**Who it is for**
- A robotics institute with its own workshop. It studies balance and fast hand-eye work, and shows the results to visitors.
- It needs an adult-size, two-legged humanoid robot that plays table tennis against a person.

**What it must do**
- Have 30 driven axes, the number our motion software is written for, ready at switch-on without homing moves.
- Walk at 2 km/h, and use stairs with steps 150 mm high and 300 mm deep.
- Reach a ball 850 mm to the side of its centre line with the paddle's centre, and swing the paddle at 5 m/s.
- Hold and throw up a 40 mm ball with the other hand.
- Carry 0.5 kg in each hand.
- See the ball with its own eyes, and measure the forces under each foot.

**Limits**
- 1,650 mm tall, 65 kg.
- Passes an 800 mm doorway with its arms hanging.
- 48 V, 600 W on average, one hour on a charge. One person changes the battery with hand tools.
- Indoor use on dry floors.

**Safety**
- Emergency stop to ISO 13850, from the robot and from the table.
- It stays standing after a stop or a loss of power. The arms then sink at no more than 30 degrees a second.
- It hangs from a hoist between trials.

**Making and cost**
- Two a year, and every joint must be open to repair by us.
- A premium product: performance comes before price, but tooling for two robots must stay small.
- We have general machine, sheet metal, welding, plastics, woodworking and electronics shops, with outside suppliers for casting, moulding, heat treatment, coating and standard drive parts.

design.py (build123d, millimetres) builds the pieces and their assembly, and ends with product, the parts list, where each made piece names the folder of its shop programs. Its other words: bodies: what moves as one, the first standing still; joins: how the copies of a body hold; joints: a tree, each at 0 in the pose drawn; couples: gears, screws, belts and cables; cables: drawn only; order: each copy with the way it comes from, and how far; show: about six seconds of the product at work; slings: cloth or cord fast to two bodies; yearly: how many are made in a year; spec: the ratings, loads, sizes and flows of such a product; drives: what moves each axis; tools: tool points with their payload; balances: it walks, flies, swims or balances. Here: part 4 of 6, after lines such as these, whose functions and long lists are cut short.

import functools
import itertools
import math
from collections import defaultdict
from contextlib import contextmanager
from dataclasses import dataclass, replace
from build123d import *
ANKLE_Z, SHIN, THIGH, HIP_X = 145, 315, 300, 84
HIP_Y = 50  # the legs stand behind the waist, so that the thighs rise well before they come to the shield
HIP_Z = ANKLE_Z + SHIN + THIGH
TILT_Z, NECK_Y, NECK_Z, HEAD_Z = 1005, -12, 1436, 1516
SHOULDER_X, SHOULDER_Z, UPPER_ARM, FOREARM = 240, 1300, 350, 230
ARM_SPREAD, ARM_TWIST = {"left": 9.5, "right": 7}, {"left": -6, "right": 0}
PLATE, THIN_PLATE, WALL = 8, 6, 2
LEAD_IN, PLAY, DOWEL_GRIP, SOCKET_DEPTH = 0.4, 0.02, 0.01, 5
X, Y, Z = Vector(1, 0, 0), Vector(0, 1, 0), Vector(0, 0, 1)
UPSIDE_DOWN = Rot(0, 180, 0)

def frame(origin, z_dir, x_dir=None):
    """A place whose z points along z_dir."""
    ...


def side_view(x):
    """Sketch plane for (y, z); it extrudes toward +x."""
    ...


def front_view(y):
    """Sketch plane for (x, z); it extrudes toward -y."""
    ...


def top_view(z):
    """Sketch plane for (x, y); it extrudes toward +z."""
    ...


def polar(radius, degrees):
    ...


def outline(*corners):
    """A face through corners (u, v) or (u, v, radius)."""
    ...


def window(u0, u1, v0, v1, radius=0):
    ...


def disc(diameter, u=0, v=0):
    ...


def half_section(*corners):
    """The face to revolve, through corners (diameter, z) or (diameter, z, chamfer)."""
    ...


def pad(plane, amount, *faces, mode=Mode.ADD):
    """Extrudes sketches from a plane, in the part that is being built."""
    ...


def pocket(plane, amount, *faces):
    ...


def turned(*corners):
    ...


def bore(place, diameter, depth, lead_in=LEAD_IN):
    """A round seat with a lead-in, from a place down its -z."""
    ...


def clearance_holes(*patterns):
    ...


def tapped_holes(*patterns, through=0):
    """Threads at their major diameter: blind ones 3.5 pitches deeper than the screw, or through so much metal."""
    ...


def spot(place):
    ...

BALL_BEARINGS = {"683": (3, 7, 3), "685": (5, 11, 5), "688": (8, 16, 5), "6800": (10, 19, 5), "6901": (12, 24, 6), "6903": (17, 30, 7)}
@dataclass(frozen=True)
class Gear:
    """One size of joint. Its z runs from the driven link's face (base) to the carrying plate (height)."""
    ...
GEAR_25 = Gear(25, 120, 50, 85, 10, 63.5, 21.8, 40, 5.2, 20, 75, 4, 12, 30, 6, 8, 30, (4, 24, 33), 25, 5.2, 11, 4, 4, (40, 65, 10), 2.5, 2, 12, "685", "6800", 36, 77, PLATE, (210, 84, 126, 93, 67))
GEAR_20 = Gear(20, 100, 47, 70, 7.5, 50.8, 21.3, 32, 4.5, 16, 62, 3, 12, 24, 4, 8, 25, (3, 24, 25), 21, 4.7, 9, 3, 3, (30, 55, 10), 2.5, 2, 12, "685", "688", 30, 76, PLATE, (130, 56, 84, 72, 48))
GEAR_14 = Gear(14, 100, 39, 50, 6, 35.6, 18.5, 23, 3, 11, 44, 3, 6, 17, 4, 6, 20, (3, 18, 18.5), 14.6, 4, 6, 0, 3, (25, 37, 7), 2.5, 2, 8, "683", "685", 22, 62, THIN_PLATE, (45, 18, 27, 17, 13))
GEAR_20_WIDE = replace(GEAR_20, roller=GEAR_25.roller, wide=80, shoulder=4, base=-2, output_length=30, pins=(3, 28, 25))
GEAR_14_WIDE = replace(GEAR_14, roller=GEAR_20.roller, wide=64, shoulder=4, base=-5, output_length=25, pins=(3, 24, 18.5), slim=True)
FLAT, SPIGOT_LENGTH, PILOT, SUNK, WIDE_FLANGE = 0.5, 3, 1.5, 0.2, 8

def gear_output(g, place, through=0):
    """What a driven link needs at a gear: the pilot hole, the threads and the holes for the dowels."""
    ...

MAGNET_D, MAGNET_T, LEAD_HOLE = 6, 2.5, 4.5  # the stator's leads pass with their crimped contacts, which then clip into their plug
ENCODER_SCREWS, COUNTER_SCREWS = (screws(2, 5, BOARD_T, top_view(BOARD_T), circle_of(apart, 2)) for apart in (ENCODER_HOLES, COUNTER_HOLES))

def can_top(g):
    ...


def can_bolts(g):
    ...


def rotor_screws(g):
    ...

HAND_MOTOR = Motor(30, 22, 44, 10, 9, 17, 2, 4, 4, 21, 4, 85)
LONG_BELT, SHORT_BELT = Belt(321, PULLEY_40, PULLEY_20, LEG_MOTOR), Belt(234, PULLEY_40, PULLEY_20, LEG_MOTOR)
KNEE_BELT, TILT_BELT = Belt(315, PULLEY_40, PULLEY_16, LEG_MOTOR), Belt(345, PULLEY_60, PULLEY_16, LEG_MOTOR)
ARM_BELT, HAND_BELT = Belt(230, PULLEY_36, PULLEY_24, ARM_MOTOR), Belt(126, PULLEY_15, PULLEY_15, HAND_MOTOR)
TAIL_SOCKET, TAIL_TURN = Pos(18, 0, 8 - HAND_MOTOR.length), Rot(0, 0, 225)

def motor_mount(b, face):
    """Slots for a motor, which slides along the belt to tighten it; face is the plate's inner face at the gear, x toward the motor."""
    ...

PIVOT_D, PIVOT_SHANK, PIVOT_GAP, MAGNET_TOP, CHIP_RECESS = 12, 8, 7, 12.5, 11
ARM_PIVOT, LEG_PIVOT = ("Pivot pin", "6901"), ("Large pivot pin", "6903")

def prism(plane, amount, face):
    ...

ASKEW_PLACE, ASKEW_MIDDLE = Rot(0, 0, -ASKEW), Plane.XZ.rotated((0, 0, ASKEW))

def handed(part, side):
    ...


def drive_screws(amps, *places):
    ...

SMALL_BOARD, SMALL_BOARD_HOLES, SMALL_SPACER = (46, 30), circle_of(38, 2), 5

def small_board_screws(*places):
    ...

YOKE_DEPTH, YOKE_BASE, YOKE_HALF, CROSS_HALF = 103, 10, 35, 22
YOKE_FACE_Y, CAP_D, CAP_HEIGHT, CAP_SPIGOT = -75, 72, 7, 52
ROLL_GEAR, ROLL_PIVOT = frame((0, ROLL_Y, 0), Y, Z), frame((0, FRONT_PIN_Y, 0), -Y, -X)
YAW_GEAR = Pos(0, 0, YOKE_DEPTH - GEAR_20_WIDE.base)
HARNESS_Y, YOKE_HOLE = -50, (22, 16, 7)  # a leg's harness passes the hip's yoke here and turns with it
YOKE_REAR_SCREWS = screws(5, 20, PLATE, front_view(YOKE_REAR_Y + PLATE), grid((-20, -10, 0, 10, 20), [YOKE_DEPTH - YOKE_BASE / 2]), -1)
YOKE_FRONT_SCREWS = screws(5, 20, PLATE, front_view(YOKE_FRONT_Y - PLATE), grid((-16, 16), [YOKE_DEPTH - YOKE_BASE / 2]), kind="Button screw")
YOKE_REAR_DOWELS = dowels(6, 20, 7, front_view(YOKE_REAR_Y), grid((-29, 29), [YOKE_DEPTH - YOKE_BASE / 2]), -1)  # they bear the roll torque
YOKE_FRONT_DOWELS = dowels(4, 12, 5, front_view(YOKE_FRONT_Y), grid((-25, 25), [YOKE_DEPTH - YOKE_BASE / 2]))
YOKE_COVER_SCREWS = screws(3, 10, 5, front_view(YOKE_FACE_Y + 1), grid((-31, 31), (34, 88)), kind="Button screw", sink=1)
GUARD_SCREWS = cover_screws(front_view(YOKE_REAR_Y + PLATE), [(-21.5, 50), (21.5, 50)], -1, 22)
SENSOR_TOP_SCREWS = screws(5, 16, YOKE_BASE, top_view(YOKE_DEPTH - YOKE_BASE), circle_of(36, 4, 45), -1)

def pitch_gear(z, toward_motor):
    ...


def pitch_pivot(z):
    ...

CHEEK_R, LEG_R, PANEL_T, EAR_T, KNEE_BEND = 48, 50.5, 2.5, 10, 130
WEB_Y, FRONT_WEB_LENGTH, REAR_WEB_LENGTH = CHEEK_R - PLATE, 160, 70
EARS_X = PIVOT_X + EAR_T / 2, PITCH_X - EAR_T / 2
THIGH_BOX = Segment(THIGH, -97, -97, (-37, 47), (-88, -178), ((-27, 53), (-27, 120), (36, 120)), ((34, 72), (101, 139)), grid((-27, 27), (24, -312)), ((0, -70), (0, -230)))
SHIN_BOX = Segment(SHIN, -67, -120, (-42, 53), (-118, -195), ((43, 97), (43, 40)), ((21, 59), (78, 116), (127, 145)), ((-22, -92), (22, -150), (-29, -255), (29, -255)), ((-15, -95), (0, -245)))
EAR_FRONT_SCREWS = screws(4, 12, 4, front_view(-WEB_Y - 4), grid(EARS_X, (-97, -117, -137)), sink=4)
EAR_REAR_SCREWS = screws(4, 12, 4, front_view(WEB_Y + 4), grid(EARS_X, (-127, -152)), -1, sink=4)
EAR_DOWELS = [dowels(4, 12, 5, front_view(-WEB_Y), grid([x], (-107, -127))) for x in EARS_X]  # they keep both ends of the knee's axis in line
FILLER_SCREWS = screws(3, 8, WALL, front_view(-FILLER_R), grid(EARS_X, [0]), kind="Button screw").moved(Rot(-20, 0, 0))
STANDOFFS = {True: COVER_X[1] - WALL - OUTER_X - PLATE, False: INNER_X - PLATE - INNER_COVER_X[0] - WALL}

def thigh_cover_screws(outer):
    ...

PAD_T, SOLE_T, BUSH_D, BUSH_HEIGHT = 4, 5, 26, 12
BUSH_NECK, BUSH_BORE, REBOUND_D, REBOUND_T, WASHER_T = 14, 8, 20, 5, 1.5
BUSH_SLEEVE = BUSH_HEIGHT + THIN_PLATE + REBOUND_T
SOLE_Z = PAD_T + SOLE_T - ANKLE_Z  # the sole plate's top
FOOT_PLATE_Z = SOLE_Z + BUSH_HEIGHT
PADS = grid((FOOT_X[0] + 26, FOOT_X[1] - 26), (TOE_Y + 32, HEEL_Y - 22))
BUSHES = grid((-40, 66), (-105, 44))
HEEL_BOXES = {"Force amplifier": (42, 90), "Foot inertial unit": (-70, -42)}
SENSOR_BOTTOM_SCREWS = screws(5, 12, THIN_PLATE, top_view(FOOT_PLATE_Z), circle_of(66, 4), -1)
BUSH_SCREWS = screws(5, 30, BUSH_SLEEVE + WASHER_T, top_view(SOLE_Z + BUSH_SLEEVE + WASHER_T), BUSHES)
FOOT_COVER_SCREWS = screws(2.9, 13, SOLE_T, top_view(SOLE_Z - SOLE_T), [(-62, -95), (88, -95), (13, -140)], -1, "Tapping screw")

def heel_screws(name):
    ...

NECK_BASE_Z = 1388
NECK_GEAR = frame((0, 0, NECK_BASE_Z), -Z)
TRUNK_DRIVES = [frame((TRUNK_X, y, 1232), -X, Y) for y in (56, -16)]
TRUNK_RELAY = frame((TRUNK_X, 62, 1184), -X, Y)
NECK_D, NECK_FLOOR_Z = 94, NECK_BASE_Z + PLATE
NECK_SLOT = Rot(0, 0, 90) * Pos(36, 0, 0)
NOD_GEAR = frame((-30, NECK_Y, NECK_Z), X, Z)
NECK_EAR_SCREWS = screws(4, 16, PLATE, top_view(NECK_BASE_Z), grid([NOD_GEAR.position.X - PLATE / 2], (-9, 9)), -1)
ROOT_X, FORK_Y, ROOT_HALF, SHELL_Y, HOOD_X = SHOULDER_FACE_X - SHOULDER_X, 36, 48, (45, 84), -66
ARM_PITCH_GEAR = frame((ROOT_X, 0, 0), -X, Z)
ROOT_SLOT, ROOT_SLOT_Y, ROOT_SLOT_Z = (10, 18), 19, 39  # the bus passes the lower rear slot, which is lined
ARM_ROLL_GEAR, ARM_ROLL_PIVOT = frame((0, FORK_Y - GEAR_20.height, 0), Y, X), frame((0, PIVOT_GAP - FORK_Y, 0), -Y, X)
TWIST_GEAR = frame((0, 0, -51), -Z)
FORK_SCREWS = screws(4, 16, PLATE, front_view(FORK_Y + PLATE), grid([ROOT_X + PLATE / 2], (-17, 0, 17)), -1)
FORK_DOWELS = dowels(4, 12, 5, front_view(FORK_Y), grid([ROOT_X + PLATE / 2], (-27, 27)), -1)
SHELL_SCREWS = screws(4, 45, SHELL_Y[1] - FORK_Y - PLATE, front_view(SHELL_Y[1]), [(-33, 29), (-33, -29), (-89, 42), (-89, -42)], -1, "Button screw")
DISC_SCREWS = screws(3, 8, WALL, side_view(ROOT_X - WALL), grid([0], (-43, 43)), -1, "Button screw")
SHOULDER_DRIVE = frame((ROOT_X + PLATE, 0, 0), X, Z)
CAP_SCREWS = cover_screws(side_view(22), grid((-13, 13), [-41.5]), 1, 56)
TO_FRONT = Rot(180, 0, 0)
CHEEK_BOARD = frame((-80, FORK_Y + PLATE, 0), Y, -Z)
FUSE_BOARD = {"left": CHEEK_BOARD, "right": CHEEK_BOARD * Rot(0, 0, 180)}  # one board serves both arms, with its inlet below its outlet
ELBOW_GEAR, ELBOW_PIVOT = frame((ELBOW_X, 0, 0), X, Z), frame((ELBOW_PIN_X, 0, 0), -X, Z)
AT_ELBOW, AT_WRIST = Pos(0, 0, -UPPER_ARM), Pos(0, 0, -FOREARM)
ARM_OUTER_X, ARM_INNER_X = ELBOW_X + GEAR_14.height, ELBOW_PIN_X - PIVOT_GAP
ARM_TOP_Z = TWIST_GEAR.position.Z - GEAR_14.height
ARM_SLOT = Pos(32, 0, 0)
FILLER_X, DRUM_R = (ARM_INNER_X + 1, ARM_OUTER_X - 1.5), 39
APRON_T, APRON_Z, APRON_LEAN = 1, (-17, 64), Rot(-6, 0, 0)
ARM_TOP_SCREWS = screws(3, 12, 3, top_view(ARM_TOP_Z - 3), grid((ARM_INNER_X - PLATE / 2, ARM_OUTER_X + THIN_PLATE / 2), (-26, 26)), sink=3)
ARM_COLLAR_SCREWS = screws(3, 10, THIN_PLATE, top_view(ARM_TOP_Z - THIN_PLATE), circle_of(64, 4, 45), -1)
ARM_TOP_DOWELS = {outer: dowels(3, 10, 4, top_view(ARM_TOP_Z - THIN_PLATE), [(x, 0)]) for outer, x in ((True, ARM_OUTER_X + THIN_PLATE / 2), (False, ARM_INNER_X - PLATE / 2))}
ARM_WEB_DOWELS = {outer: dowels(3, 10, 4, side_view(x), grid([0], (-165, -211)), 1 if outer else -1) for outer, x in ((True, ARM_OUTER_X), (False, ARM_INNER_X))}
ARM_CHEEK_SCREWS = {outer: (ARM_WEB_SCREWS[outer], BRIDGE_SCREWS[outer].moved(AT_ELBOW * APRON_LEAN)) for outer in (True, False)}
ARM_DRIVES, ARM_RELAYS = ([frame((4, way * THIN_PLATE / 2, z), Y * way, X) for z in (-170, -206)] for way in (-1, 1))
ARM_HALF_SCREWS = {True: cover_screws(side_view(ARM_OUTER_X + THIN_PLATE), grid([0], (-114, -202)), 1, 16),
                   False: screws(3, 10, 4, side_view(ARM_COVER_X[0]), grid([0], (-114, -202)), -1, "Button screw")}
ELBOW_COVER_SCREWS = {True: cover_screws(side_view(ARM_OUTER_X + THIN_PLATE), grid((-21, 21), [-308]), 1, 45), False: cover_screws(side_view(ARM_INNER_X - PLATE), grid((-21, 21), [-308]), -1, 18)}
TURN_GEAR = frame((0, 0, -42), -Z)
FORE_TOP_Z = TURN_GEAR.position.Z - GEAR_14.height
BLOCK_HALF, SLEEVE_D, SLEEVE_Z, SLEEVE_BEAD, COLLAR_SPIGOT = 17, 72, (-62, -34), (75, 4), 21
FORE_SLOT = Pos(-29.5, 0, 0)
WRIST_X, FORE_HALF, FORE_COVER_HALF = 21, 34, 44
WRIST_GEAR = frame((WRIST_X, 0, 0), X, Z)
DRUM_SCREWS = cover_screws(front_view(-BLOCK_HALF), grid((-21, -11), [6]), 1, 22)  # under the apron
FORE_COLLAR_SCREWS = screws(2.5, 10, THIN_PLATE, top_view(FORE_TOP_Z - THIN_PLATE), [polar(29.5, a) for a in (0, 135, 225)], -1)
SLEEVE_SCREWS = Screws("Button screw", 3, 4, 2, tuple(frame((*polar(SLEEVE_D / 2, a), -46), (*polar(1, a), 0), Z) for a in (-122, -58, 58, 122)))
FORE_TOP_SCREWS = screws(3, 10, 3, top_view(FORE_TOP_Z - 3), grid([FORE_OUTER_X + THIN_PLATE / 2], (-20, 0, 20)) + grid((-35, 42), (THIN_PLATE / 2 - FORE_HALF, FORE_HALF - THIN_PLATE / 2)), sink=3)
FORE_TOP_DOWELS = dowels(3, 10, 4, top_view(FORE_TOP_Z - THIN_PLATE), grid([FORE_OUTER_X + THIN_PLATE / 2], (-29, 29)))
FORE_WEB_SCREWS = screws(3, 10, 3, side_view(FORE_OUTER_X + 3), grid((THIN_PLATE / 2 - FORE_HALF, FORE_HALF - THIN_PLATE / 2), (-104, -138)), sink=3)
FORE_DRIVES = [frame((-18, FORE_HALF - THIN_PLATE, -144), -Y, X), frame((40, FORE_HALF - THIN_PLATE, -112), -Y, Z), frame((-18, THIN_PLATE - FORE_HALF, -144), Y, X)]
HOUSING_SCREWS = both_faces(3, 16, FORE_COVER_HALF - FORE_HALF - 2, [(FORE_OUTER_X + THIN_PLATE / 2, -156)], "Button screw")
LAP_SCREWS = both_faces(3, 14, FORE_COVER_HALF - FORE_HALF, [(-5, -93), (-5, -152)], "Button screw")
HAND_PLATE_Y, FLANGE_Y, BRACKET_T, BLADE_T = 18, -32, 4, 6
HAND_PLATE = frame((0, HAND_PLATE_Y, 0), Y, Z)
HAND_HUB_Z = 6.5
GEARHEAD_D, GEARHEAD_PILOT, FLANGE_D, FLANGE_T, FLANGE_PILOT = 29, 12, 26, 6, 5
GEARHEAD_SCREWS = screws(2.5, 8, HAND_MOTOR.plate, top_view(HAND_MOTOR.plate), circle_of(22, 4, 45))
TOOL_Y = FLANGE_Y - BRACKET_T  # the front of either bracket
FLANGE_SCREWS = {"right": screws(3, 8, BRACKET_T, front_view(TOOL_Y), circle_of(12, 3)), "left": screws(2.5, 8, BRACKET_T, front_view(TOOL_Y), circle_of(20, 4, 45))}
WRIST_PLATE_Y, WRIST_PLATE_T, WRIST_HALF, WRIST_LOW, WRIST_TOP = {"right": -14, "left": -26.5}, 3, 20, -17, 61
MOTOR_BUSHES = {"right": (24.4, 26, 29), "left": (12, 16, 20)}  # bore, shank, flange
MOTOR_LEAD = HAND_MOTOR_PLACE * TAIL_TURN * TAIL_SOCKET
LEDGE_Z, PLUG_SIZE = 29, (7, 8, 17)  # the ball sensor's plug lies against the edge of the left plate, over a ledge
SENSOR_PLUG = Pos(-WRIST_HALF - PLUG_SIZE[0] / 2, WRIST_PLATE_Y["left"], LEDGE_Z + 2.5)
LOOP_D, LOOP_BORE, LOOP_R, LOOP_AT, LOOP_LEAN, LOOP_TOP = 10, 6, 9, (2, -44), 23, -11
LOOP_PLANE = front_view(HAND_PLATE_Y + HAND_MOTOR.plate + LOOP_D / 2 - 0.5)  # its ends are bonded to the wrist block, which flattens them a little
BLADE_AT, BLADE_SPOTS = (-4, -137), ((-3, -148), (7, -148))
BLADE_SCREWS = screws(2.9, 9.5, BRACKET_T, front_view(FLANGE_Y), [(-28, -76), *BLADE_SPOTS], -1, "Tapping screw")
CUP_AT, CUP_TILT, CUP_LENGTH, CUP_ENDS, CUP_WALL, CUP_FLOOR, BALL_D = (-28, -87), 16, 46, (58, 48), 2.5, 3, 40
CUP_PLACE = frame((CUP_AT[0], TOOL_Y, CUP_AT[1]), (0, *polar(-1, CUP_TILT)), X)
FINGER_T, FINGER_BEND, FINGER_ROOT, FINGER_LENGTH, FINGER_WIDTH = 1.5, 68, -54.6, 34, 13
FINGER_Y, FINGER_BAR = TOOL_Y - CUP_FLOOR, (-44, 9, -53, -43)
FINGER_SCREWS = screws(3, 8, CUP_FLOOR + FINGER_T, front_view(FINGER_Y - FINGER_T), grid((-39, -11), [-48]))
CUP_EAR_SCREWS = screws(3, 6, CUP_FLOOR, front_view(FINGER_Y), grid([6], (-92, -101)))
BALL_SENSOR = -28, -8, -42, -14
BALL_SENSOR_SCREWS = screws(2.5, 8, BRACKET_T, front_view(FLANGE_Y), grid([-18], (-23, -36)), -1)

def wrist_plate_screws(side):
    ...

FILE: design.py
def make_wrist_block(side):
    rear = HAND_PLATE_Y + HAND_MOTOR.plate
    with BuildPart() as wrist:
        pad(side_view(WRIST_X), -THIN_PLATE, window(WRIST_PLATE_Y[side], rear, WRIST_LOW, -WRIST_LOW))
        pad(front_view(rear), HAND_MOTOR.plate, outline((-WRIST_HALF, WRIST_LOW, 4), (WRIST_X, WRIST_LOW), (WRIST_X, 36, 10), (10, WRIST_TOP, 4), (-WRIST_HALF, WRIST_TOP, 8)))
        gear_output(GEAR_14, WRIST_GEAR, through=THIN_PLATE)
        bore(HAND_PLATE * UPSIDE_DOWN, GEARHEAD_PILOT, HAND_MOTOR.plate)
        clearance_holes(GEARHEAD_SCREWS.moved(HAND_PLATE))
        motor_mount(HAND_BELT, HAND_PLATE)
        tapped_holes(wrist_plate_screws(side))
        if side == "right":  # the motor's lead passes here
            pocket(front_view(rear), HAND_MOTOR.plate, disc(8, LOOP_AT[0] + LOOP_R, 26))
    return handed(wrist.part, side)


def make_wrist_plate(side):
    foot = (-WRIST_HALF, WRIST_LOW, 8), (WRIST_X, WRIST_LOW, 1)
    with BuildPart() as plate:
        if side == "right":
            pad(front_view(WRIST_PLATE_Y[side]), WRIST_PLATE_T, outline(*foot, (WRIST_X, 46, 10), (15, WRIST_TOP + 2, 2), (-WRIST_HALF, WRIST_TOP + 2, 2)))
            openings = disc(GEARHEAD_D + 0.5), disc(5.5, MOTOR_LEAD.position.X, MOTOR_LEAD.position.Z)
        else:
            ledge = (-WRIST_HALF, LEDGE_Z, 2.5), (-WRIST_HALF - 8, LEDGE_Z, 1), (-WRIST_HALF - 8, LEDGE_Z - 5, 2), (-WRIST_HALF, LEDGE_Z - 7, 3)
            pad(front_view(WRIST_PLATE_Y[side]), WRIST_PLATE_T, outline(*foot, (WRIST_X, 32, 10), (10, WRIST_TOP, 6), (-WRIST_HALF, WRIST_TOP, 3), *ledge))
            openings = disc(FLANGE_D + 1), window(-16, -3, LEDGE_Z - 2, LEDGE_Z + 2, 2)
        pocket(front_view(WRIST_PLATE_Y[side]), WRIST_PLATE_T, disc(MOTOR_BUSHES[side][1] + 0.05, 0, HAND_BELT.centres), *openings)
        clearance_holes(wrist_plate_screws(side))
    return plate.part


def make_motor_bush(side):
    inside, shank, flange = MOTOR_BUSHES[side]
    with BuildPart() as bush:
        revolve(half_section((inside, -WRIST_PLATE_T), (shank, -WRIST_PLATE_T, 0.3), (shank, 0), (flange, 0), (flange, 0.8, 0.4), (inside, 0.8)), Axis.Z)
    return bush.part


def make_sensor_plug():
    width, depth, length = PLUG_SIZE
    with BuildPart() as plug:
        pad(Plane.XY, length - 4, window(-width / 2, width / 2, -depth / 2, depth / 2, 0.5))
        pad(Plane.XY, length, disc(width - 2))
    return plug.part


def loop_line():
    """The middle of the sleeve as points (x, z): down its leaning leg, round the bend and up the straight one."""
    bend = [Vector(LOOP_AT) + Vector(polar(LOOP_R, a)) for a in (180 + LOOP_LEAN, 280, 360)]
    rise = LOOP_TOP - bend[0].Y
    return [bend[0] + Vector(-rise * math.tan(math.radians(LOOP_LEAN)), rise), *bend, Vector(bend[-1].X, LOOP_TOP)]

def make_lead_sleeve():
    top, *bend, end = (LOOP_PLANE.from_local_coords(p) for p in loop_line())
    path = Wire([Edge.make_line(top, bend[0]), Edge.make_three_point_arc(*bend), Edge.make_line(bend[-1], end)])
    with BuildPart() as sleeve:
        sweep(Plane(top, z_dir=bend[0] - top) * (disc(LOOP_D) - disc(LOOP_BORE)), path)
    return sleeve.part


def make_gearhead_housing():
    """In the frame of the wrist block's rear plate; the output faces -z."""
    low = FLANGE_Y + FLANGE_T - HAND_PLATE_Y
    with BuildPart() as housing:
        revolve(half_section((18.1, low), (GEARHEAD_D, low, 0.5), (GEARHEAD_D, 0), (GEARHEAD_PILOT - PLAY, 0), (GEARHEAD_PILOT - PLAY, 2), (4.06, 2), (4.06, -7), (18.1, -7)), Axis.Z)
        tapped_holes(GEARHEAD_SCREWS)
    return housing.part


def make_gearhead_output():
    low, pilot = FLANGE_Y - HAND_PLATE_Y, FLANGE_PILOT - PLAY
    with BuildPart() as output:
        revolve(half_section((0, low - PILOT), (pilot, low - PILOT, 0.3), (pilot, low), (FLANGE_D, low), (FLANGE_D, low + FLANGE_T - 0.1), (18, low + FLANGE_T - 0.1), (18, -15), (0, -15)), Axis.Z)
        tapped_holes(*(s.moved(HAND_PLATE.inverse()) for s in FLANGE_SCREWS.values()))
    return output.part


def make_gearhead_input():
    with BuildPart() as shaft:
        revolve(half_section((0, -14.9), (17, -14.9), (17, -7.1), (4, -7.1), (4, HAND_MOTOR.shaft_length), (0, HAND_MOTOR.shaft_length)), Axis.Z)
        pocket(side_view(2 - FLAT), 2, window(-4, 4, 5, HAND_MOTOR.shaft_length))
    return shaft.part


def make_paddle_bracket():
    with BuildPart() as bracket:
        pad(front_view(FLANGE_Y), BRACKET_T, outline((13, 13, 13), (-11, 13, 13), (-37, -14, 25), (-40, -80, 20), (-12, -156, 6), (16, -156, 6), (8, -61, 3), (-12, -48, 10), (-11, -20, 6.5), (13, -9, 9)))
        bore(frame((0, FLANGE_Y, 0), Y), FLANGE_PILOT, BRACKET_T, 0.3)
        clearance_holes(FLANGE_SCREWS["right"], BLADE_SCREWS)
    return handed(bracket.part, "right")


def blade_outline():
    return Face(Wire([Edge.make_ellipse(78, 85, Plane((*BLADE_AT, 0)))]))


def make_paddle_blade():
    with BuildPart() as blade:
        pad(front_view(TOOL_Y), BLADE_T, blade_outline() & window(-99, 99, -250, -64))
        tapped_holes(BLADE_SCREWS, through=BLADE_T)
    return blade.part


def make_paddle_rubber():
    with BuildPart() as rubber:
        pad(front_view(TOOL_Y - BLADE_T), 2, blade_outline() & window(-99, 99, -250, -78))
        pocket(front_view(TOOL_Y - BLADE_T), 2, *(disc(5, *p) for p in BLADE_SPOTS))
    return rubber.part


def make_cup_bracket():
    """A slotted head on the flange, a neck, and a frame for sensor and cup, whose outer side runs on down as a strut."""
    head = (-3, -15, 2), (-3, -11, 2), (-13, -11, 2), (-18, -5, 2), (-18, 23, 2), (16, 23, 2), (16, -11, 2), (6, -11, 2), (6, -15, 2)
    strut = (16, -15, 2), (16, -22, 3), (8, -37, 8), (13.5, -57, 10), (13.5, -86, 10), (9, -108, 3), (1, -108, 3), (2, -57, 3)
    with BuildPart() as bracket:
        pad(front_view(FLANGE_Y), BRACKET_T, outline(*head, *strut, (-45, -57, 3), (-45, -43, 3), (-27, -43, 2), (-27, -15, 2)))
        pocket(front_view(FLANGE_Y), BRACKET_T, window(-8, 1.5, -42, -23, 3), window(-2, 2, 4.5, 20.5, 2))
        bore(frame((0, FLANGE_Y, 0), Y), FLANGE_PILOT, BRACKET_T, 0.3)
        clearance_holes(FLANGE_SCREWS["left"], BALL_SENSOR_SCREWS)
        tapped_holes(FINGER_SCREWS, CUP_EAR_SCREWS, through=BRACKET_T)
    return bracket.part


def make_ball_cup():
    """Takes the 40 mm ball for serving; it nests on three ribs."""
    (root, mouth), back = CUP_ENDS, -12
    wide, inner = root + back * (mouth - root) / CUP_LENGTH, 2 * CUP_WALL
    barrel = CUP_PLACE * turned((0, back), (wide, back), (mouth, CUP_LENGTH), (0, CUP_LENGTH))
    rim = CUP_PLACE * turned((0, CUP_LENGTH - 4), (mouth + 3, CUP_LENGTH - 4, 0.8), (mouth + 3, CUP_LENGTH, 0.8), (0, CUP_LENGTH))
    room = CUP_PLACE * turned((0, back), (wide - inner, back), (mouth - inner, CUP_LENGTH), (0, CUP_LENGTH))
    rib = prism(front_view(1.5), 3, outline((4, back), (wide, back), (wide, CUP_LENGTH - 2), (BALL_D / 2 + 2, CUP_LENGTH - 2), (BALL_D / 2 + 0.5, CUP_LENGTH - 6), (BALL_D / 2 + 0.5, 20), (4, 5)))
    with BuildPart() as cup:
        add([barrel, rim])
        add(room - [CUP_PLACE * Rot(0, 0, a) * rib for a in (-90, 30, 150)], mode=Mode.SUBTRACT)
        pocket(front_view(FINGER_Y), -40, window(-70, 20, -140, -40))
        pad(front_view(TOOL_Y), CUP_FLOOR, outline((-42, -43, 2), (9, -43, 1), (9, -56, 1), (2, -58, 2), (3, -85, 2), (10, -87, 2), (10, -104, 4), (2, -114, 4), (-22, -124, 12), (-59, -110, 22), (-56, -56, 2)))
        clearance_holes(FINGER_SCREWS, CUP_EAR_SCREWS)
    return cup.part


def make_cup_finger():
    """Its tongue is bent forward at a radius of one thickness."""
    centre = Vector(FINGER_Y - 2 * FINGER_T, FINGER_ROOT)
    at = lambda r, a: centre + Vector(polar(r, -a))
    along, side = Vector(polar(FINGER_LENGTH, -90 - FINGER_BEND)), side_view(CUP_AT[0] - FINGER_WIDTH / 2)
    (o0, o1, o2), (i0, i1, i2) = ([at(r, a) for a in (0, FINGER_BEND / 2, FINGER_BEND)] for r in (2 * FINGER_T, FINGER_T))
    section = Wire([Edge.make_three_point_arc(o0, o1, o2), *Wire.make_polygon([o2, o2 + along, i2 + along, i2], close=False).edges(), Edge.make_three_point_arc(i2, i1, i0), Edge.make_line(i0, o0)])
    with BuildPart() as finger:
        pad(front_view(FINGER_Y), FINGER_T, window(*FINGER_BAR, 2) + finger_tongue(FINGER_ROOT))
        pad(side, FINGER_WIDTH, Face(section))
        clearance_holes(FINGER_SCREWS)
    return finger.part


def finger_tongue(low):
    """The tongue, as it lies flat from the bar down to low."""
    return window(CUP_AT[0] - FINGER_WIDTH / 2, CUP_AT[0] + FINGER_WIDTH / 2, low, FINGER_BAR[2])


def make_ball_sensor():
    with BuildPart() as sensor:
        pad(front_view(TOOL_Y), 14, window(*BALL_SENSOR, 1.5))
        tapped_holes(BALL_SENSOR_SCREWS)
    return sensor.part


# ---------------------------------------------------------------- assembly: places, bodies, joints and order
PLACES, BODIES = defaultdict(list), defaultdict(list)
JOINS, JOINTS, COUPLES, DRIVES, SLINGS, CABLES = [], [], [], [], [], []
STEPS = [[]]
SHAFT_ANGLE = 45  # each shaft stands with its set screws between the through bolts
SHAFT_TURN = Rot(0, 0, SHAFT_ANGLE)


@dataclass(frozen=True)
class Link:
    """A moving body in its pose. A right link is the mirror image of a left one."""
    name: str
    pose: Location
    side: str = "left"

    def point(self, p):
        v = (self.pose * Pos(p)).position
        return Vector(-v.X, v.Y, v.Z) if self.side == "right" else v

    def way(self, v):
        return self.point(v) - self.point((0, 0, 0))

    def place(self, at, symmetry):
        """Where a piece stands; on the right it is turned over its own plane of symmetry."""
        own = (lambda p: p - symmetry.z_dir * 2 * (p - symmetry.origin).dot(symmetry.z_dir)) if self.side == "right" else (lambda p: p)
        origin, x, z = (self.point((at * Pos(own(p))).position) for p in (Vector(), X, Z))
        return Plane(origin, x - origin, z - origin).location

    def at(self, place, name=None):
        return Link(name or self.name, self.pose * place, self.side)

    def unmirrored(self):
        """The frame of a piece as it really stands, for what it carries off its plane of symmetry."""
        return Link(self.name, self.place(Location(), Plane.XZ))

    def put(self, piece, at=Location(), symmetry=Plane.XZ):
        PLACES[piece].append(self.place(at, symmetry))
        BODIES[self.name].append(copy := f"{piece}-{len(PLACES[piece])}")
        return copy

    def step(self, copies, way, travel):
        """way is the side that the copies come from, or a list of moves from their place outward."""
        how = {"path": [spot(self.way(move)) for move in way]} if isinstance(way, list) else {"from": spot(self.way(way)), "travel": travel}
        STEPS[-1].append({"put": copies, **how} if STEPS[-1] else {"put": copies})

    def fit(self, piece, way=Z, travel=60, at=Location(), symmetry=Plane.XZ):
        self.step([copy := self.put(piece, at, symmetry)], way, travel)
        return copy

    def fit_handed(self, piece, way=Z, travel=60):
        return self.fit(f"{piece} {self.side}", way, travel, symmetry=Plane.YZ)

    def bring(self, name, way, travel=100):
        self.step(["@" + name], way, travel)

    def screw(self, *patterns, sideways=0):
        """With sideways, a set screw comes down beside its pulley, so far from its place."""
        for s in patterns:
            SCREWS_USED[s.name] = s
            ways = defaultdict(list)
            for p in s.places:
                ways[tuple(spot(Plane(p).z_dir))].append(self.put(s.name, p))
            for way, copies in ways.items():
                self.step(copies, [Vector(way) * sideways, Z * 25] if sideways else way, s.length + s.sink + 4)

    def pin(self, host, *patterns):
        for s in patterns:
            DOWELS_USED[s.name] = s
            self.step(pins := [self.put(s.name, p * Pos(0, 0, s.proud - s.length)) for p in s.places], Plane(s.places[0]).z_dir, s.length)
            JOINS.extend([pin, host, "press"] for pin in pins)
        return host

    def key(self, key):
        if key:
            KEYS_USED[key.name] = key
            self.fit(key.name, X, 6, key.place)

    def fit_pinned(self, piece, patterns, way, travel=60, symmetry=Plane.XZ):
        """Presses a piece's dowels in on the bench, and fits it."""
        with group(f"{self.name} {piece.lower()}") as name:
            copy = self.pin(self.fit(piece, symmetry=symmetry), *patterns)
        self.bring(name, way, travel)
        return copy


SCREWS_USED, DOWELS_USED, KEYS_USED = {}, {}, {}


@contextmanager
def group(name):
    """What is built aside on the bench."""
    STEPS.append([])
    yield name
    steps = STEPS.pop()
    STEPS[-1].append({"group": name, "steps": steps})


def hinge(name, on, moves, place, span=None):
    """A joint about the z of a place on the link "on"; angles count the same way on both sides."""
    axis = on.at(place).way(Z) * (-1 if on.side == "right" else 1)
    JOINTS.append({"name": name, "type": "hinge", "on": on.name, "moves": moves, "at": spot(on.at(place).point((0, 0, 0))), "axis": spot(axis), **({"range": span} if span else {})})


def fit_bearing(number, inner, outer, at, way, travel=20):
    rings = [inner.put(f"Bearing {number} inner ring", at), outer.put(f"Bearing {number} outer ring", at)]
    outer.step(rings, way, travel)
    return rings


@dataclass
class Joint:
    """One strain wave joint while it is built: fixed is the carrying link, out the driven one, both at the gear's origin."""
    name: str
    g: Gear
    fixed: Link
    out: Link

    def __post_init__(self):
        self.input = self.fixed.at(SHAFT_TURN, f"{self.name} input")

    def build(self, seat=None):
        """Stacks the gear on the driven link and screws it shut. The input bearings are pressed on by their inner rings, and slide into their seats."""
        g, fixed, out, shaft, n, base = self.g, self.fixed, self.out, self.input, self.g.size, Pos(0, 0, self.g.base)
        with group(f"{self.name} output") as output:
            hub = out.pin(out.fit(f"Gear hub {g.tag}"), g.output_dowels)
            out.step([ring := out.put(f"Output bearing {g.roller_tag} inner ring", base), fixed.put(f"Output bearing {g.roller_tag} outer ring", base)], -Z, 20)
            fixed.fit(seat or f"Gear seat {g.tag}", -Z, 20)
            out.fit(f"Output shim {g.roller_tag}", -Z, 10, base)
            fixed.fit(f"Gear housing {g.tag}", Z, 20)
            if g.wide:
                fixed.screw(g.seat_screws)
        out.bring(output, Z, 20)
        cup = out.fit(f"Flexspline {n}", Z, 40)
        out.screw(g.output_screws)
        fixed.fit(f"Circular spline {n}", Z, 20)
        with group(f"{self.name} shaft") as spindle:
            self.shaft = shaft.fit(f"Input shaft {n}")
            shaft.key(g.key)
            plug = shaft.fit(f"Wave generator {n}", Z, 45)
            shaft.unmirrored().screw(g.plug_screws)
            upper = fit_bearing(g.upper_bearing, shaft, fixed, Pos(0, 0, g.bearing_z), Z, 35)
            lower = fit_bearing(g.lower_bearing, shaft, out, Pos(0, 0, g.cup_z + 2.5 - BALL_BEARINGS[g.lower_bearing][2]), -Z, 10)
        out.bring(spindle, Z, 45)
        cover = fixed.fit(f"Gear cover {n}", Z, 40)
        fixed.screw(g.closing_screws)
        JOINS.extend([[ring, hub, "press"], [lower[0], self.shaft, "press"], [upper[0], self.shaft, "press"], [upper[1], cover, "glue"]])
        hinge(shaft.name, fixed, shaft.name, Location())
        self.gearing = [plug, cup]
        return self

    def axis(self, parent, child, at, way, span):
        """Lists the robot's axis, and the wave generator that follows it at the gear's ratio."""
        hinge(self.name, parent, child.name, frame(at, way), span)
        sense = parent.way(way).dot(self.fixed.way(Z)) * (1 if child.name == self.out.name else -1)
        COUPLES.append({"follows": self.input.name, "drive": self.name, "ratio": -self.g.ratio * round(sense), "between": self.gearing, "unit": True})

    def belt_drive(self, b, rating):
        """Bolts the gear to its plate, and adds the servomotor, the pulleys and the belt."""
        self.fixed.screw(self.g.through_bolts(self.g.plate))
        fit_belt(self.name, b, self.fixed.at(Pos(0, 0, self.g.height)), self.input.at(Pos(0, 0, self.g.height)), self.g.hub_z - self.g.height, rating)

    def direct_drive(self, rating, encoder="Multi-turn encoder"):
        """Adds the frameless motor, its can and its encoder; the through bolts hold the can as well."""
        g, fixed, shaft, n = self.g, self.fixed, self.input, self.g.size
        hub = shaft.fit(f"Rotor hub {n}", Z, 30)
        shaft.unmirrored().screw(rotor_screws(g))
        rotor, magnet = shaft.fit(f"Rotor {n}", Z, 25), shaft.fit("Encoder magnet", Z, 6, Pos(0, 0, can_top(g) - 2.5 - MAGNET_T))
        with group(f"{self.name} stator") as wound:
            can, stator = fixed.fit(f"Motor can {n}", symmetry=Plane.YZ), fixed.fit(f"Stator {n}", -Z, 30)
            fit_encoder(fixed.at(Pos(0, 0, can_top(g))), encoder)
        fixed.bring(wound, Z, 32)
        fixed.screw(can_bolts(g))
        JOINS.extend([[rotor, hub, "glue"], [magnet, hub, "glue"], [stator, can, "glue"]])
        DRIVES.append({"joint": self.name, "by": [stator, rotor], **rating})


def fit_encoder(link, piece="Encoder board"):
    link.fit(piece, Z, 10, symmetry=Plane.YZ)
    link.screw(ENCODER_SCREWS if piece == "Encoder board" else COUNTER_SCREWS)


def fit_belt(name, b, plate, shaft, hub_z, rating):
    """plate and shaft stand at the gear, on the plate's inner face, with x toward the motor."""
    m, seat = b.motor, plate.at(Pos(b.centres, 0, 0))
    rotor, along, slack = seat.at(SHAFT_TURN, f"{name} motor"), Vector(polar(1, -SHAFT_ANGLE)), min(25, round(b.centres / 3))
    parts = [seat.put(f"Servomotor {m.watts} W case"), rotor.put(f"Servomotor {m.watts} W rotor")]
    if m is HAND_MOTOR:
        seat.step([*parts, seat.put(f"Servomotor {m.watts} W socket", TAIL_TURN)], -Z, m.length + m.shaft_length)
    else:
        seat.step(parts, -Z, m.shaft_length + 2)
    seat.screw(replace(m.face_screws, places=m.face_screws.places[1::2]))  # left loose until the belt is on and the motor is drawn back
    shaft.key(b.large.key(hub_z))
    rotor.key(b.small.key(hub_z))
    with group(f"{name} belt") as wheels:
        belt = plate.fit(f"Belt {b.length}", at=Pos(0, 0, hub_z))
        large, small = shaft.fit(b.large.name, along, slack, Pos(0, 0, hub_z)), rotor.fit(b.small.name, -along, slack, Pos(0, 0, hub_z))
    plate.bring(wheels, Z, 25)
    for link, p in ((shaft, b.large), (rotor, b.small)):
        link.unmirrored().screw(p.set_screws(hub_z), sideways=round(p.tip_r) + 7)
    seat.screw(replace(m.face_screws, places=m.face_screws.places[::2]))
    hinge(rotor.name, seat, rotor.name, Location())
    COUPLES.append({"follows": rotor.name, "drive": shaft.name, "between": [small, large], "belt": belt})
    DRIVES.append({"joint": name, "by": parts, **rating})


def fit_pivot(driven, host, place, pivot=LEG_PIVOT):
    """Presses the pivot pin into its host, with its magnet."""
    pin = driven.at(place).fit(pivot[0], Z, 12)
    magnet = driven.at(place).fit("Encoder magnet", Z, 6, Pos(0, 0, MAGNET_TOP - MAGNET_T))
    JOINS.extend([[pin, host, "press"], [magnet, pin, "glue"]])


# What each drive gives at its joint: motor x belt x gear x efficiency, and no more than the gear and its output screws bear.
LEG_DRIVE = {"rated": 67, "peak": 157, "speed": 250, "brake": True}  # 0.4 N m, 10000 rpm, belt 2 to 1; the brake's 0.9 N m holds 216
KNEE_DRIVE = {"rated": 84, "peak": 157, "speed": 200, "brake": True}  # the same motor, belt 2.5 to 1
TILT_DRIVE = {"rated": 100, "peak": 157, "speed": 133, "brake": True}  # the same motor, belt 3.75 to 1
YAW_DRIVE = {"rated": 29, "peak": 65, "speed": 225}  # 0.42 N m, 3800 rpm
TWIST_DRIVE = {"rated": 7, "peak": 21, "speed": 300}  # 0.1 N m, 5000 rpm
ARM_DRIVE = {"rated": 7.8, "peak": 28, "speed": 350}  # 0.1 N m, 8750 rpm, belt 1.5 to 1
HAND_DRIVE = {"rated": 2.4, "peak": 4.8, "speed": 400}  # 0.04 N m, 6700 rpm, belt 1 to 1


def gear_between(name, g, fixed, out, place):
    """Builds a gear at a place on the carrying link; the driven link stands as drawn."""
    return Joint(name, g, fixed.at(place), fixed.at(place, out.name)).build()


def fit_drives(link, amps, *places):
    for place in places:
        link.at(place).fit(f"Servo drive {amps} A", Z, 20)
    link.screw(drive_screws(amps, *places))


def fit_boards(link, piece, *places):
    for place in places:
        seat = link.at(place)
        seat.step([seat.put("Short board spacer", Pos(x, y, 0)) for x, y in SMALL_BOARD_HOLES], Z, 8)
        seat.fit(piece, Z, 10, Pos(0, 0, SMALL_SPACER), Plane.YZ)
    link.screw(small_board_screws(*places))


def far_cheek(link, driven, fit_cheek, way, places, pivot=LEG_PIVOT):
    """Presses the bearings into a fork's far cheek by their outer rings, and slides it on to the pivot pins and the dowels."""
    with group(f"{link.name} far cheek") as name:
        cheek = fit_cheek()
        for body, place in zip(driven, places):
            rings = fit_bearing(pivot[1], link.at(place, body.name), link.at(place), Pos(0, 0, PIVOT_GAP), -Z, 10)
            JOINS.append([rings[1], cheek, "press"])
            fit_encoder(link.at(place * Pos(0, 0, PIVOT_GAP + PLATE)))
    link.bring(name, way, 12)


def cross_and_yoke(name, cross, yoke, base):
    """A hip or an ankle: the cross block, its roll gear and the yoke round them. base builds the yoke's top or its foot."""
    block_copy = cross.fit("Cross block", symmetry=Plane.XY)
    fit_pivot(cross, block_copy, pitch_pivot(0))
    fit_pivot(cross, block_copy, ROLL_PIVOT)
    roll = gear_between(name, GEAR_25, yoke, cross, ROLL_GEAR)
    yoke.fit("Yoke rear plate", Y, 30, symmetry=Plane.YZ)
    roll.belt_drive(SHORT_BELT, LEG_DRIVE)
    with group(f"{yoke.name} base") as base_name:
        base()
    yoke.bring(base_name, [(0, -10, 0), (0, 0, 60)])
    yoke.screw(YOKE_REAR_SCREWS)
    far_cheek(yoke, [cross], lambda: yoke.fit("Yoke front plate", symmetry=Plane.YZ), -Y, [ROLL_PIVOT])
    yoke.screw(YOKE_FRONT_SCREWS)
    cover = yoke.fit("Yoke cover", -Y, 20, symmetry=Plane.YZ)
    yoke.screw(YOKE_COVER_SCREWS)
    JOINS.append([yoke.fit("Joint cap", -Y, 10, frame((0, YOKE_FACE_Y, 0), -Y)), cover, "glue"])
    yoke.fit("Belt guard", Y, 30, symmetry=Plane.YZ)
    yoke.screw(GUARD_SCREWS)
    return roll


def build_yoke_top(hip):
    top = hip.pin(hip.fit("Hip yoke top", symmetry=Plane.YZ), YOKE_REAR_DOWELS, YOKE_FRONT_DOWELS)
    JOINS.append([hip.fit("Yoke grommet", Z, 12, Pos(0, HARNESS_Y, YOKE_DEPTH)), top, "glue"])


def build_foot(foot):
    foot.fit("Foot plate", symmetry=top_view(FOOT_PLATE_Z + THIN_PLATE / 2))
    foot.fit("Force sensor", Z, 20, symmetry=Plane.YZ)
    foot.screw(SENSOR_BOTTOM_SCREWS)
    for box in HEEL_BOXES:
        foot.fit(box, Z, 20, symmetry=Plane.YZ.offset(sum(HEEL_BOXES[box]) / 2))
        foot.screw(heel_screws(box))
    foot.step([foot.put("Foot bush", Pos(x, y, SOLE_Z)) for x, y in BUSHES], -Z, 20)
    sole = foot.fit("Sole", -Z, 15, symmetry=top_view(SOLE_Z - SOLE_T / 2))
    for piece, z in (("Bush sleeve", 0), ("Rebound ring", BUSH_SLEEVE - REBOUND_T), ("Bush washer", BUSH_SLEEVE)):
        foot.step([foot.put(piece, Pos(x, y, SOLE_Z + z)) for x, y in BUSHES], Z, 25)
    foot.screw(BUSH_SCREWS)
    foot.step(pads := [foot.put("Sole pad", Pos(x, y, -ANKLE_Z)) for x, y in PADS], -Z, 10)
    JOINS.extend([rubber, sole, "glue"] for rubber in pads)
    foot.at(UPSIDE_DOWN).fit_pinned("Ankle yoke base", (YOKE_REAR_DOWELS, YOKE_FRONT_DOWELS), -Z, 20, Plane.YZ)
    foot.screw(SENSOR_TOP_SCREWS.moved(UPSIDE_DOWN))


def cover_segment(link, box, name):
    for outer, piece in ((True, f"{name} outer cover"), (False, f"{name} inner cover")):
        way = X if outer else -X
        if box is SHIN_BOX:
            link.fit_handed(piece, way, 55)
            link.screw(box.side_screws(outer))
        else:
            link.step([link.put(f"Standoff {STANDOFFS[outer]}", p * Pos(0, 0, -WALL)) for p in thigh_cover_screws(outer).places], way, 10)
            link.fit(piece, way, 55)
            link.screw(thigh_cover_screws(outer))
    link.fit(f"{name} front panel", -Y, 10, symmetry=front_view(-CHEEK_R - PANEL_T / 2))
    link.screw(box.front_screws)
    link.fit(f"{name} rear panel", Y, 10, symmetry=front_view(CHEEK_R + PANEL_T / 2))
    link.screw(box.rear_screws)


def build_leg(side):
    """From the foot up to the hip's yaw gear, which waits for the pelvis plate."""
    hip = Link(f"{side} hip yoke", Pos(HIP_X, HIP_Y, HIP_Z), side)
    hip_cross, thigh = hip.at(Location(), f"{side} hip cross"), hip.at(Location(), f"{side} thigh")
    shin = hip.at(Pos(0, 0, -THIGH), f"{side} shin")
    ankle_cross, foot = (shin.at(Pos(0, 0, -SHIN), f"{side} {name}") for name in ("ankle cross", "foot"))

    ankle_roll = cross_and_yoke(f"{side} ankle roll", ankle_cross, foot.at(UPSIDE_DOWN), lambda: build_foot(foot))
    foot.fit_handed("Foot cover", -Y, 40)
    foot.screw(FOOT_COVER_SCREWS)
    ankle_pitch = gear_between(f"{side} ankle pitch", GEAR_25, shin, ankle_cross, pitch_gear(-SHIN, Z))
    with group(f"{side} shin frame") as frame_name:
        shin.pin(shin.fit("Knee outer ear", symmetry=side_view(EARS_X[1])), EAR_DOWELS[1])
        shin.fit_pinned(f"Shin front web {side}", (SHIN_BOX.web_dowels(True), SHIN_BOX.web_dowels(False)), -Y, 20, Plane.YZ)
        fit_drives(shin, 20, *SHIN_BOX.drive_places)
        inner_ear = shin.fit_pinned("Knee inner ear", EAR_DOWELS[:1], Y, 90, side_view(EARS_X[0]))
        shin.fit_handed("Shin rear web", Y, 20)
        shin.screw(EAR_FRONT_SCREWS, EAR_REAR_SCREWS)
        fit_pivot(shin, inner_ear, pitch_pivot(0))
        shin.fit_handed("Shin outer cheek", X, 20)
        shin.screw(SHIN_BOX.web_screws(True))
    shin.bring(frame_name, X, 30)
    ankle_pitch.belt_drive(LONG_BELT, LEG_DRIVE)
    far_cheek(shin, [ankle_cross], lambda: shin.fit_handed("Shin inner cheek"), -X, [pitch_pivot(-SHIN)])
    shin.screw(SHIN_BOX.web_screws(False))

    knee = gear_between(f"{side} knee", GEAR_25, thigh, shin, pitch_gear(-THIGH, Z))
    shin.fit_handed("Knee filler", Vector(0, *polar(1, 126)), 60)
    shin.screw(FILLER_SCREWS)
    with group(f"{side} thigh frame") as frame_name:
        thigh.pin(thigh.fit("Thigh front web", symmetry=front_view(-WEB_Y - PLATE / 2)), THIGH_BOX.web_dowels(True), THIGH_BOX.web_dowels(False))
        fit_drives(thigh, 20, *THIGH_BOX.drive_places)
        thigh.fit("Thigh outer cheek", X, 20)
        thigh.fit("Thigh rear web", -X, 20, symmetry=front_view(WEB_Y + PLATE / 2))
        thigh.screw(THIGH_BOX.web_screws(True))
    thigh.bring(frame_name, X, 30)
    knee.belt_drive(KNEE_BELT, KNEE_DRIVE)
    with group(f"{side} hip") as hip_name:
        hip_roll = cross_and_yoke(f"{side} hip roll", hip_cross, hip, lambda: build_yoke_top(hip))
        hip_pitch = gear_between(f"{side} hip pitch", GEAR_25, thigh, hip_cross, pitch_gear(0, -Z))
    thigh.bring(hip_name, -X, 30)
    hip_pitch.belt_drive(LONG_BELT, LEG_DRIVE)
    far_cheek(thigh, [hip_cross, shin], lambda: thigh.fit("Thigh inner cheek"), -X, [pitch_pivot(0), pitch_pivot(-THIGH)])
    thigh.screw(THIGH_BOX.web_screws(False))
    cover_segment(shin, SHIN_BOX, "Shin")
    cover_segment(thigh, THIGH_BOX, "Thigh")

    pelvis = hip.at(Location(), "pelvis")
    hip_yaw = gear_between(f"{side} hip yaw", GEAR_20_WIDE, pelvis, hip, YAW_GEAR)
    hip_yaw.axis(pelvis, hip, (0, 0, 0), Z, [-45, 45])
    hip_roll.axis(hip, hip_cross, (0, 0, 0), -Y, [-20, 28])
    hip_pitch.axis(hip_cross, thigh, (0, 0, 0), -X, [-30, 90])  # beyond 75 the leg is turned out, so that the thigh passes beside the shield
    knee.axis(thigh, shin, (0, 0, -THIGH), X, [0, KNEE_BEND])
    ankle_pitch.axis(shin, ankle_cross, (0, 0, -SHIN), -X, [-45, 55])
    ankle_roll.axis(ankle_cross, foot, (0, 0, 0), -Y, [-20, 20])
    LINKS.update({link.name: link for link in (hip, hip_cross, thigh, shin, ankle_cross, foot)})
    return hip_yaw


def fit_wrist_plate(side, wrist):
    y = WRIST_PLATE_Y[side]
    plate = wrist.fit(f"Wrist plate {side}", -Y, 25, symmetry=front_view(y - WRIST_PLATE_T / 2))
    wrist.screw(wrist_plate_screws(side))
    JOINS.append([wrist.fit(f"Motor bush {MOTOR_BUSHES[side][1]}", -Y, 6, frame((0, y - WRIST_PLATE_T, HAND_BELT.centres), -Y)), plate, "glue"])
    return plate


def build_hand(side, wrist, hand):
    """The last axis: a bought gearhead on the wrist block, with its servomotor and belt."""
    name, plate = f"{side} wrist roll", wrist.at(HAND_PLATE)
    shaft = plate.at(SHAFT_TURN, f"{name} input")
    block_copy = wrist.fit_handed("Wrist block")
    parts = [plate.put("Gearhead housing"), shaft.put("Gearhead input"), hand.at(HAND_PLATE).put("Gearhead output", symmetry=Plane.YZ)]
    plate.step(parts, -Z, 60)
    plate.screw(GEARHEAD_SCREWS)
    if side == "right":
        fit_wrist_plate(side, wrist)
    fit_belt(name, HAND_BELT, plate, shaft, HAND_HUB_Z, HAND_DRIVE)
    if side == "right":
        JOINS.append([wrist.fit("Lead sleeve", -Z, 20, symmetry=LOOP_PLANE), block_copy, "glue"])
    else:
        front = fit_wrist_plate(side, wrist)
        JOINS.append([wrist.fit("Sensor plug", -X, 10, SENSOR_PLUG), front, "glue"])
    hinge(shaft.name, plate, shaft.name, Location())
    hinge(name, wrist, hand.name, frame((0, 0, 0), -Y), [-45, 45])
    COUPLES.append({"follows": shaft.name, "drive": name, "ratio": 100, "between": parts[1:], "unit": True})


def fit_tool(side, hand):
    flat = lambda y, t: front_view(y - t / 2)
    with group(f"{side} tool") as name:
        if side == "right":
            hand.fit("Paddle bracket", symmetry=Plane.YZ)
            blade = hand.fit("Paddle blade", -Y, 10, symmetry=flat(TOOL_Y, BLADE_T))
            hand.screw(BLADE_SCREWS)
            JOINS.append([hand.fit("Paddle rubber", -Y, 10, symmetry=flat(TOOL_Y - BLADE_T, 2)), blade, "glue"])
        else:
            hand.fit("Cup bracket")
            hand.fit("Ball cup", -Y, 10)
            hand.fit("Cup finger", Z, 15)
            hand.fit("Ball sensor", -Y, 10)
            hand.screw(FINGER_SCREWS, CUP_EAR_SCREWS, BALL_SENSOR_SCREWS)
    hand.bring(name, -Y, 20)
    hand.screw(FLANGE_SCREWS[side])

def build_arm(side):
    """From the hand up to the shoulder's rear cheek, which waits for the shoulder's base."""
    shoulder = LINKS[f"{side} shoulder"]
    root = shoulder.at(Rot(0, -ARM_SPREAD[side], 0), f"{side} shoulder block")
    upper = root.at(Rot(0, 0, ARM_TWIST[side]), f"{side} upper arm")
    elbow = upper.at(AT_ELBOW, f"{side} elbow block")
    fore = elbow.at(Rot(0, 0, -ARM_TWIST[side]), f"{side} forearm")
    wrist, hand = (fore.at(AT_WRIST, f"{side} {name}") for name in ("wrist", "hand"))

    block_copy = elbow.fit("Elbow block")
    fit_pivot(elbow, block_copy, ELBOW_PIVOT, ARM_PIVOT)
    turn = Joint(f"{side} forearm twist", GEAR_14, fore.at(TURN_GEAR), elbow.at(TURN_GEAR)).build()
    with group(f"{side} forearm frame") as name:
        top = fore.fit("Forearm top")
        JOINS.append([fore.fit("Arm cable bush", Z, 10, Pos(0, 0, FORE_TOP_Z) * FORE_SLOT), top, "glue"])
        fore.fit("Forearm collar", Z, 10, Pos(0, 0, FORE_TOP_Z))
        fore.screw(FORE_COLLAR_SCREWS)
        fore.fit("Forearm sleeve", Z, 20, Pos(0, 0, SLEEVE_Z[0]))
        fore.screw(SLEEVE_SCREWS)
    fore.bring(name, -Z, 70)
    turn.direct_drive(TWIST_DRIVE)
    with group(f"{side} wrist unit") as name:
        build_hand(side, wrist, hand)
        pitch = Joint(f"{side} wrist pitch", GEAR_14, fore.at(AT_WRIST * WRIST_GEAR), wrist.at(WRIST_GEAR)).build("Wrist gear seat")
        fore.fit_pinned("Forearm cheek", [FORE_TOP_DOWELS], X, 30)
        pitch.belt_drive(ARM_BELT, ARM_DRIVE)
        for k, (shift, drives) in enumerate(((0, FORE_DRIVES[:2]), (THIN_PLATE - 2 * FORE_HALF, FORE_DRIVES[2:]))):
            with group(f"{side} forearm web {k + 1}") as web:
                fore.fit("Forearm web", at=Pos(0, shift, 0), symmetry=front_view(FORE_HALF - THIN_PLATE / 2))
                fit_drives(fore, 6, *drives)
            fore.bring(web, -Y if shift else Y, 20)
        fore.screw(FORE_WEB_SCREWS)
    fore.bring(name, -Z, 50)
    fore.screw(FORE_TOP_SCREWS)
    for outer in (True, False):
        fore.fit(f"Forearm {'outer' if outer else 'inner'} housing", X if outer else -X, 75)
    fore.screw(HOUSING_SCREWS, LAP_SCREWS)
    fit_tool(side, hand)

    bend = Joint(f"{side} elbow", GEAR_14, upper.at(AT_ELBOW * ELBOW_GEAR), elbow.at(ELBOW_GEAR)).build()
    filler = elbow.fit_handed("Elbow filler", -Y, 40)
    elbow.screw(DRUM_SCREWS)
    with group(f"{side} upper arm frame") as name:
        upper.pin(upper.fit("Arm web"), *ARM_WEB_DOWELS.values())
        fit_drives(upper, 6, *ARM_DRIVES)
        fit_boards(upper, "Shorting relay board", *ARM_RELAYS)
        upper.fit_pinned("Arm outer cheek", [ARM_TOP_DOWELS[True]], X, 20)
        bridge = upper.fit("Elbow bridge", -X, 20, AT_ELBOW * APRON_LEAN, side_view((ARM_INNER_X + ARM_OUTER_X) / 2))
        upper.screw(*ARM_CHEEK_SCREWS[True])
    upper.bring(name, X, 25)
    bend.belt_drive(ARM_BELT, ARM_DRIVE)
    far_cheek(upper, [elbow], lambda: upper.pin(upper.fit("Arm inner cheek"), ARM_TOP_DOWELS[False]), -X, [AT_ELBOW * ELBOW_PIVOT], ARM_PIVOT)
    upper.screw(*ARM_CHEEK_SCREWS[False])
    apron = elbow.fit("Elbow apron", -Y, 10, APRON_LEAN, side_view(sum(FILLER_X) / 2))
    JOINS.extend([apron, host, "glue"] for host in (filler, bridge))
    SLINGS.append([apron, elbow.name, upper.name])
    with group(f"{side} arm root") as name:
        block_copy = root.fit("Shoulder block", symmetry=Plane.YZ)
        fit_pivot(root, block_copy, ARM_ROLL_PIVOT, ARM_PIVOT)
        twist = Joint(f"{side} upper arm twist", GEAR_14_WIDE, upper.at(TWIST_GEAR), root.at(TWIST_GEAR)).build()
        with group(f"{side} arm top") as top:
            plate = upper.fit("Arm top")
            JOINS.append([upper.fit("Arm cable bush", Z, 10, Pos(0, 0, ARM_TOP_Z) * ARM_SLOT), plate, "glue"])
            upper.fit("Arm collar", Z, 10, Pos(0, 0, ARM_TOP_Z))
            upper.screw(ARM_COLLAR_SCREWS)
        upper.bring(top, -Z, 60)
        twist.direct_drive(TWIST_DRIVE)
    upper.bring(name, Z, 45)
    upper.screw(ARM_TOP_SCREWS)
    for outer, way in ((True, X), (False, -X)):
        upper.fit(f"Arm {'outer' if outer else 'inner'} cover", way, 70)
        upper.screw(ARM_HALF_SCREWS[outer])
        upper.fit(f"Elbow {'outer' if outer else 'inner'} cover", way, 40)
        upper.screw(ELBOW_COVER_SCREWS[outer])

    roll = Joint(f"{side} shoulder roll", GEAR_20, shoulder.at(ARM_ROLL_GEAR), root.at(ARM_ROLL_GEAR)).build()
    root.fit("Shoulder cap", X, 70)
    root.screw(CAP_SCREWS)
    shoulder.fit("Shoulder rear cheek", Y, 35, symmetry=Plane.XY)
    roll.direct_drive(YAW_DRIVE, "Encoder board")

    roll.axis(shoulder, root, (0, 0, 0), -Y, [-10 - ARM_SPREAD[side], 100 - ARM_SPREAD[side]])
    twist.axis(root, upper, (0, 0, 0), Z, [-90 - ARM_TWIST[side], 90 - ARM_TWIST[side]])
    bend.axis(upper, elbow, (0, 0, -UPPER_ARM), -X, [0, 118])  # until the forearm lies by the upper arm
    turn.axis(elbow, fore, (0, 0, 0), Z, [ARM_TWIST[side] - 160, ARM_TWIST[side] + 160])
    pitch.axis(fore, wrist, (0, 0, -FOREARM), -X, [-45, 45])
    LINKS.update({link.name: link for link in (root, upper, elbow, fore, wrist, hand)})


def build_trunk_side(half):
    """A side plate with its servo drives and the shoulder's pitch joint, on the bench, where a driver reaches their bolts."""
    shoulder = LINKS[f"{half.side} shoulder"] = half.at(Pos(SHOULDER_X, 0, SHOULDER_Z), f"{half.side} shoulder")
    trunk = shoulder.at(Location(), "trunk")
    base = shoulder.pin(shoulder.fit("Shoulder base"), FORK_DOWELS, FORK_DOWELS.moved(TO_FRONT))
    JOINS.append([shoulder.fit("Shoulder cable bush", X, 15, frame((ROOT_X + PLATE, ROOT_SLOT_Y, -ROOT_SLOT_Z), X, Z)), base, "glue"])
    fit_drives(shoulder, 20, SHOULDER_DRIVE)
    shoulder.fit("Shoulder disc", -X, 10, ASKEW_PLACE, ASKEW_MIDDLE)
    shoulder.screw(DISC_SCREWS)
    swing = gear_between(f"{half.side} shoulder pitch", GEAR_20, trunk, shoulder, ARM_PITCH_GEAR)
    plate = half.fit_handed("Trunk side", -X, 30)
    swing.direct_drive(YAW_DRIVE)
    swing.axis(trunk, shoulder, (0, 0, 0), -X, [-45, 135])
    fit_drives(half, 20, TRUNK_DRIVES[0])
    fit_boards(half, "Shorting relay board", TRUNK_RELAY)
    fit_drives(half, 20 if half.side == "left" else 6, TRUNK_DRIVES[1])
    return plate


def fit_arm(side):
    """An arm goes on, and comes off, at the screws of the shoulder's fork."""
    shoulder = LINKS[f"{side} shoulder"]
    with group(f"{side} arm") as name:
        build_arm(side)
    shoulder.bring(name, [(0, 8, 0), (60, 0, 0)])
    shoulder.screw(FORK_SCREWS)
    far_cheek(shoulder, [LINKS[f"{side} shoulder block"]], lambda: shoulder.fit("Shoulder front cheek", symmetry=Plane.XY), -Y, [ARM_ROLL_PIVOT], ARM_PIVOT)
    shoulder.screw(FORK_SCREWS.moved(TO_FRONT))
    for face, board, place in ((shoulder, "Shorting relay board", CHEEK_BOARD), (shoulder.at(TO_FRONT), "Arm fuse board", FUSE_BOARD[side])):
        fit_boards(face, board, place)
        face.fit("Shoulder shell", Y, 90, symmetry=Plane.XY)
        face.fit("Shoulder insert", Y, 10, symmetry=Plane.XY)
        face.screw(SHELL_SCREWS)


def build_head(trunk):
    """The neck and the head's frame, on the trunk's deck."""
    neck, head = Link("neck", Location()), Link("head", Location())
    neck.fit("Neck ear")
    nod = gear_between("neck pitch", GEAR_14, head, neck, NOD_GEAR)
    head.fit("Head plate", X, 25)
    nod.direct_drive(TWIST_DRIVE)
    collar = neck.fit("Neck collar", -Z, 20, Pos(0, 0, NECK_BASE_Z))
    JOINS.append([neck.fit("Neck cable bush", -Z, 10, Pos(0, 0, NECK_FLOOR_Z) * NECK_SLOT), collar, "glue"])
    neck.screw(NECK_EAR_SCREWS)
    turn = gear_between("neck yaw", GEAR_14, trunk, neck, NECK_GEAR)
    trunk.fit("Deck", -Z, 30)
    turn.direct_drive(TWIST_DRIVE)
    turn.axis(trunk, neck, (0, 0, NECK_Z), Z, [-60, 60])
    nod.axis(neck, head, (0, NECK_Y, NECK_Z), X, [-30, 45])
    LINKS.update(neck=neck, head=head)
    return head
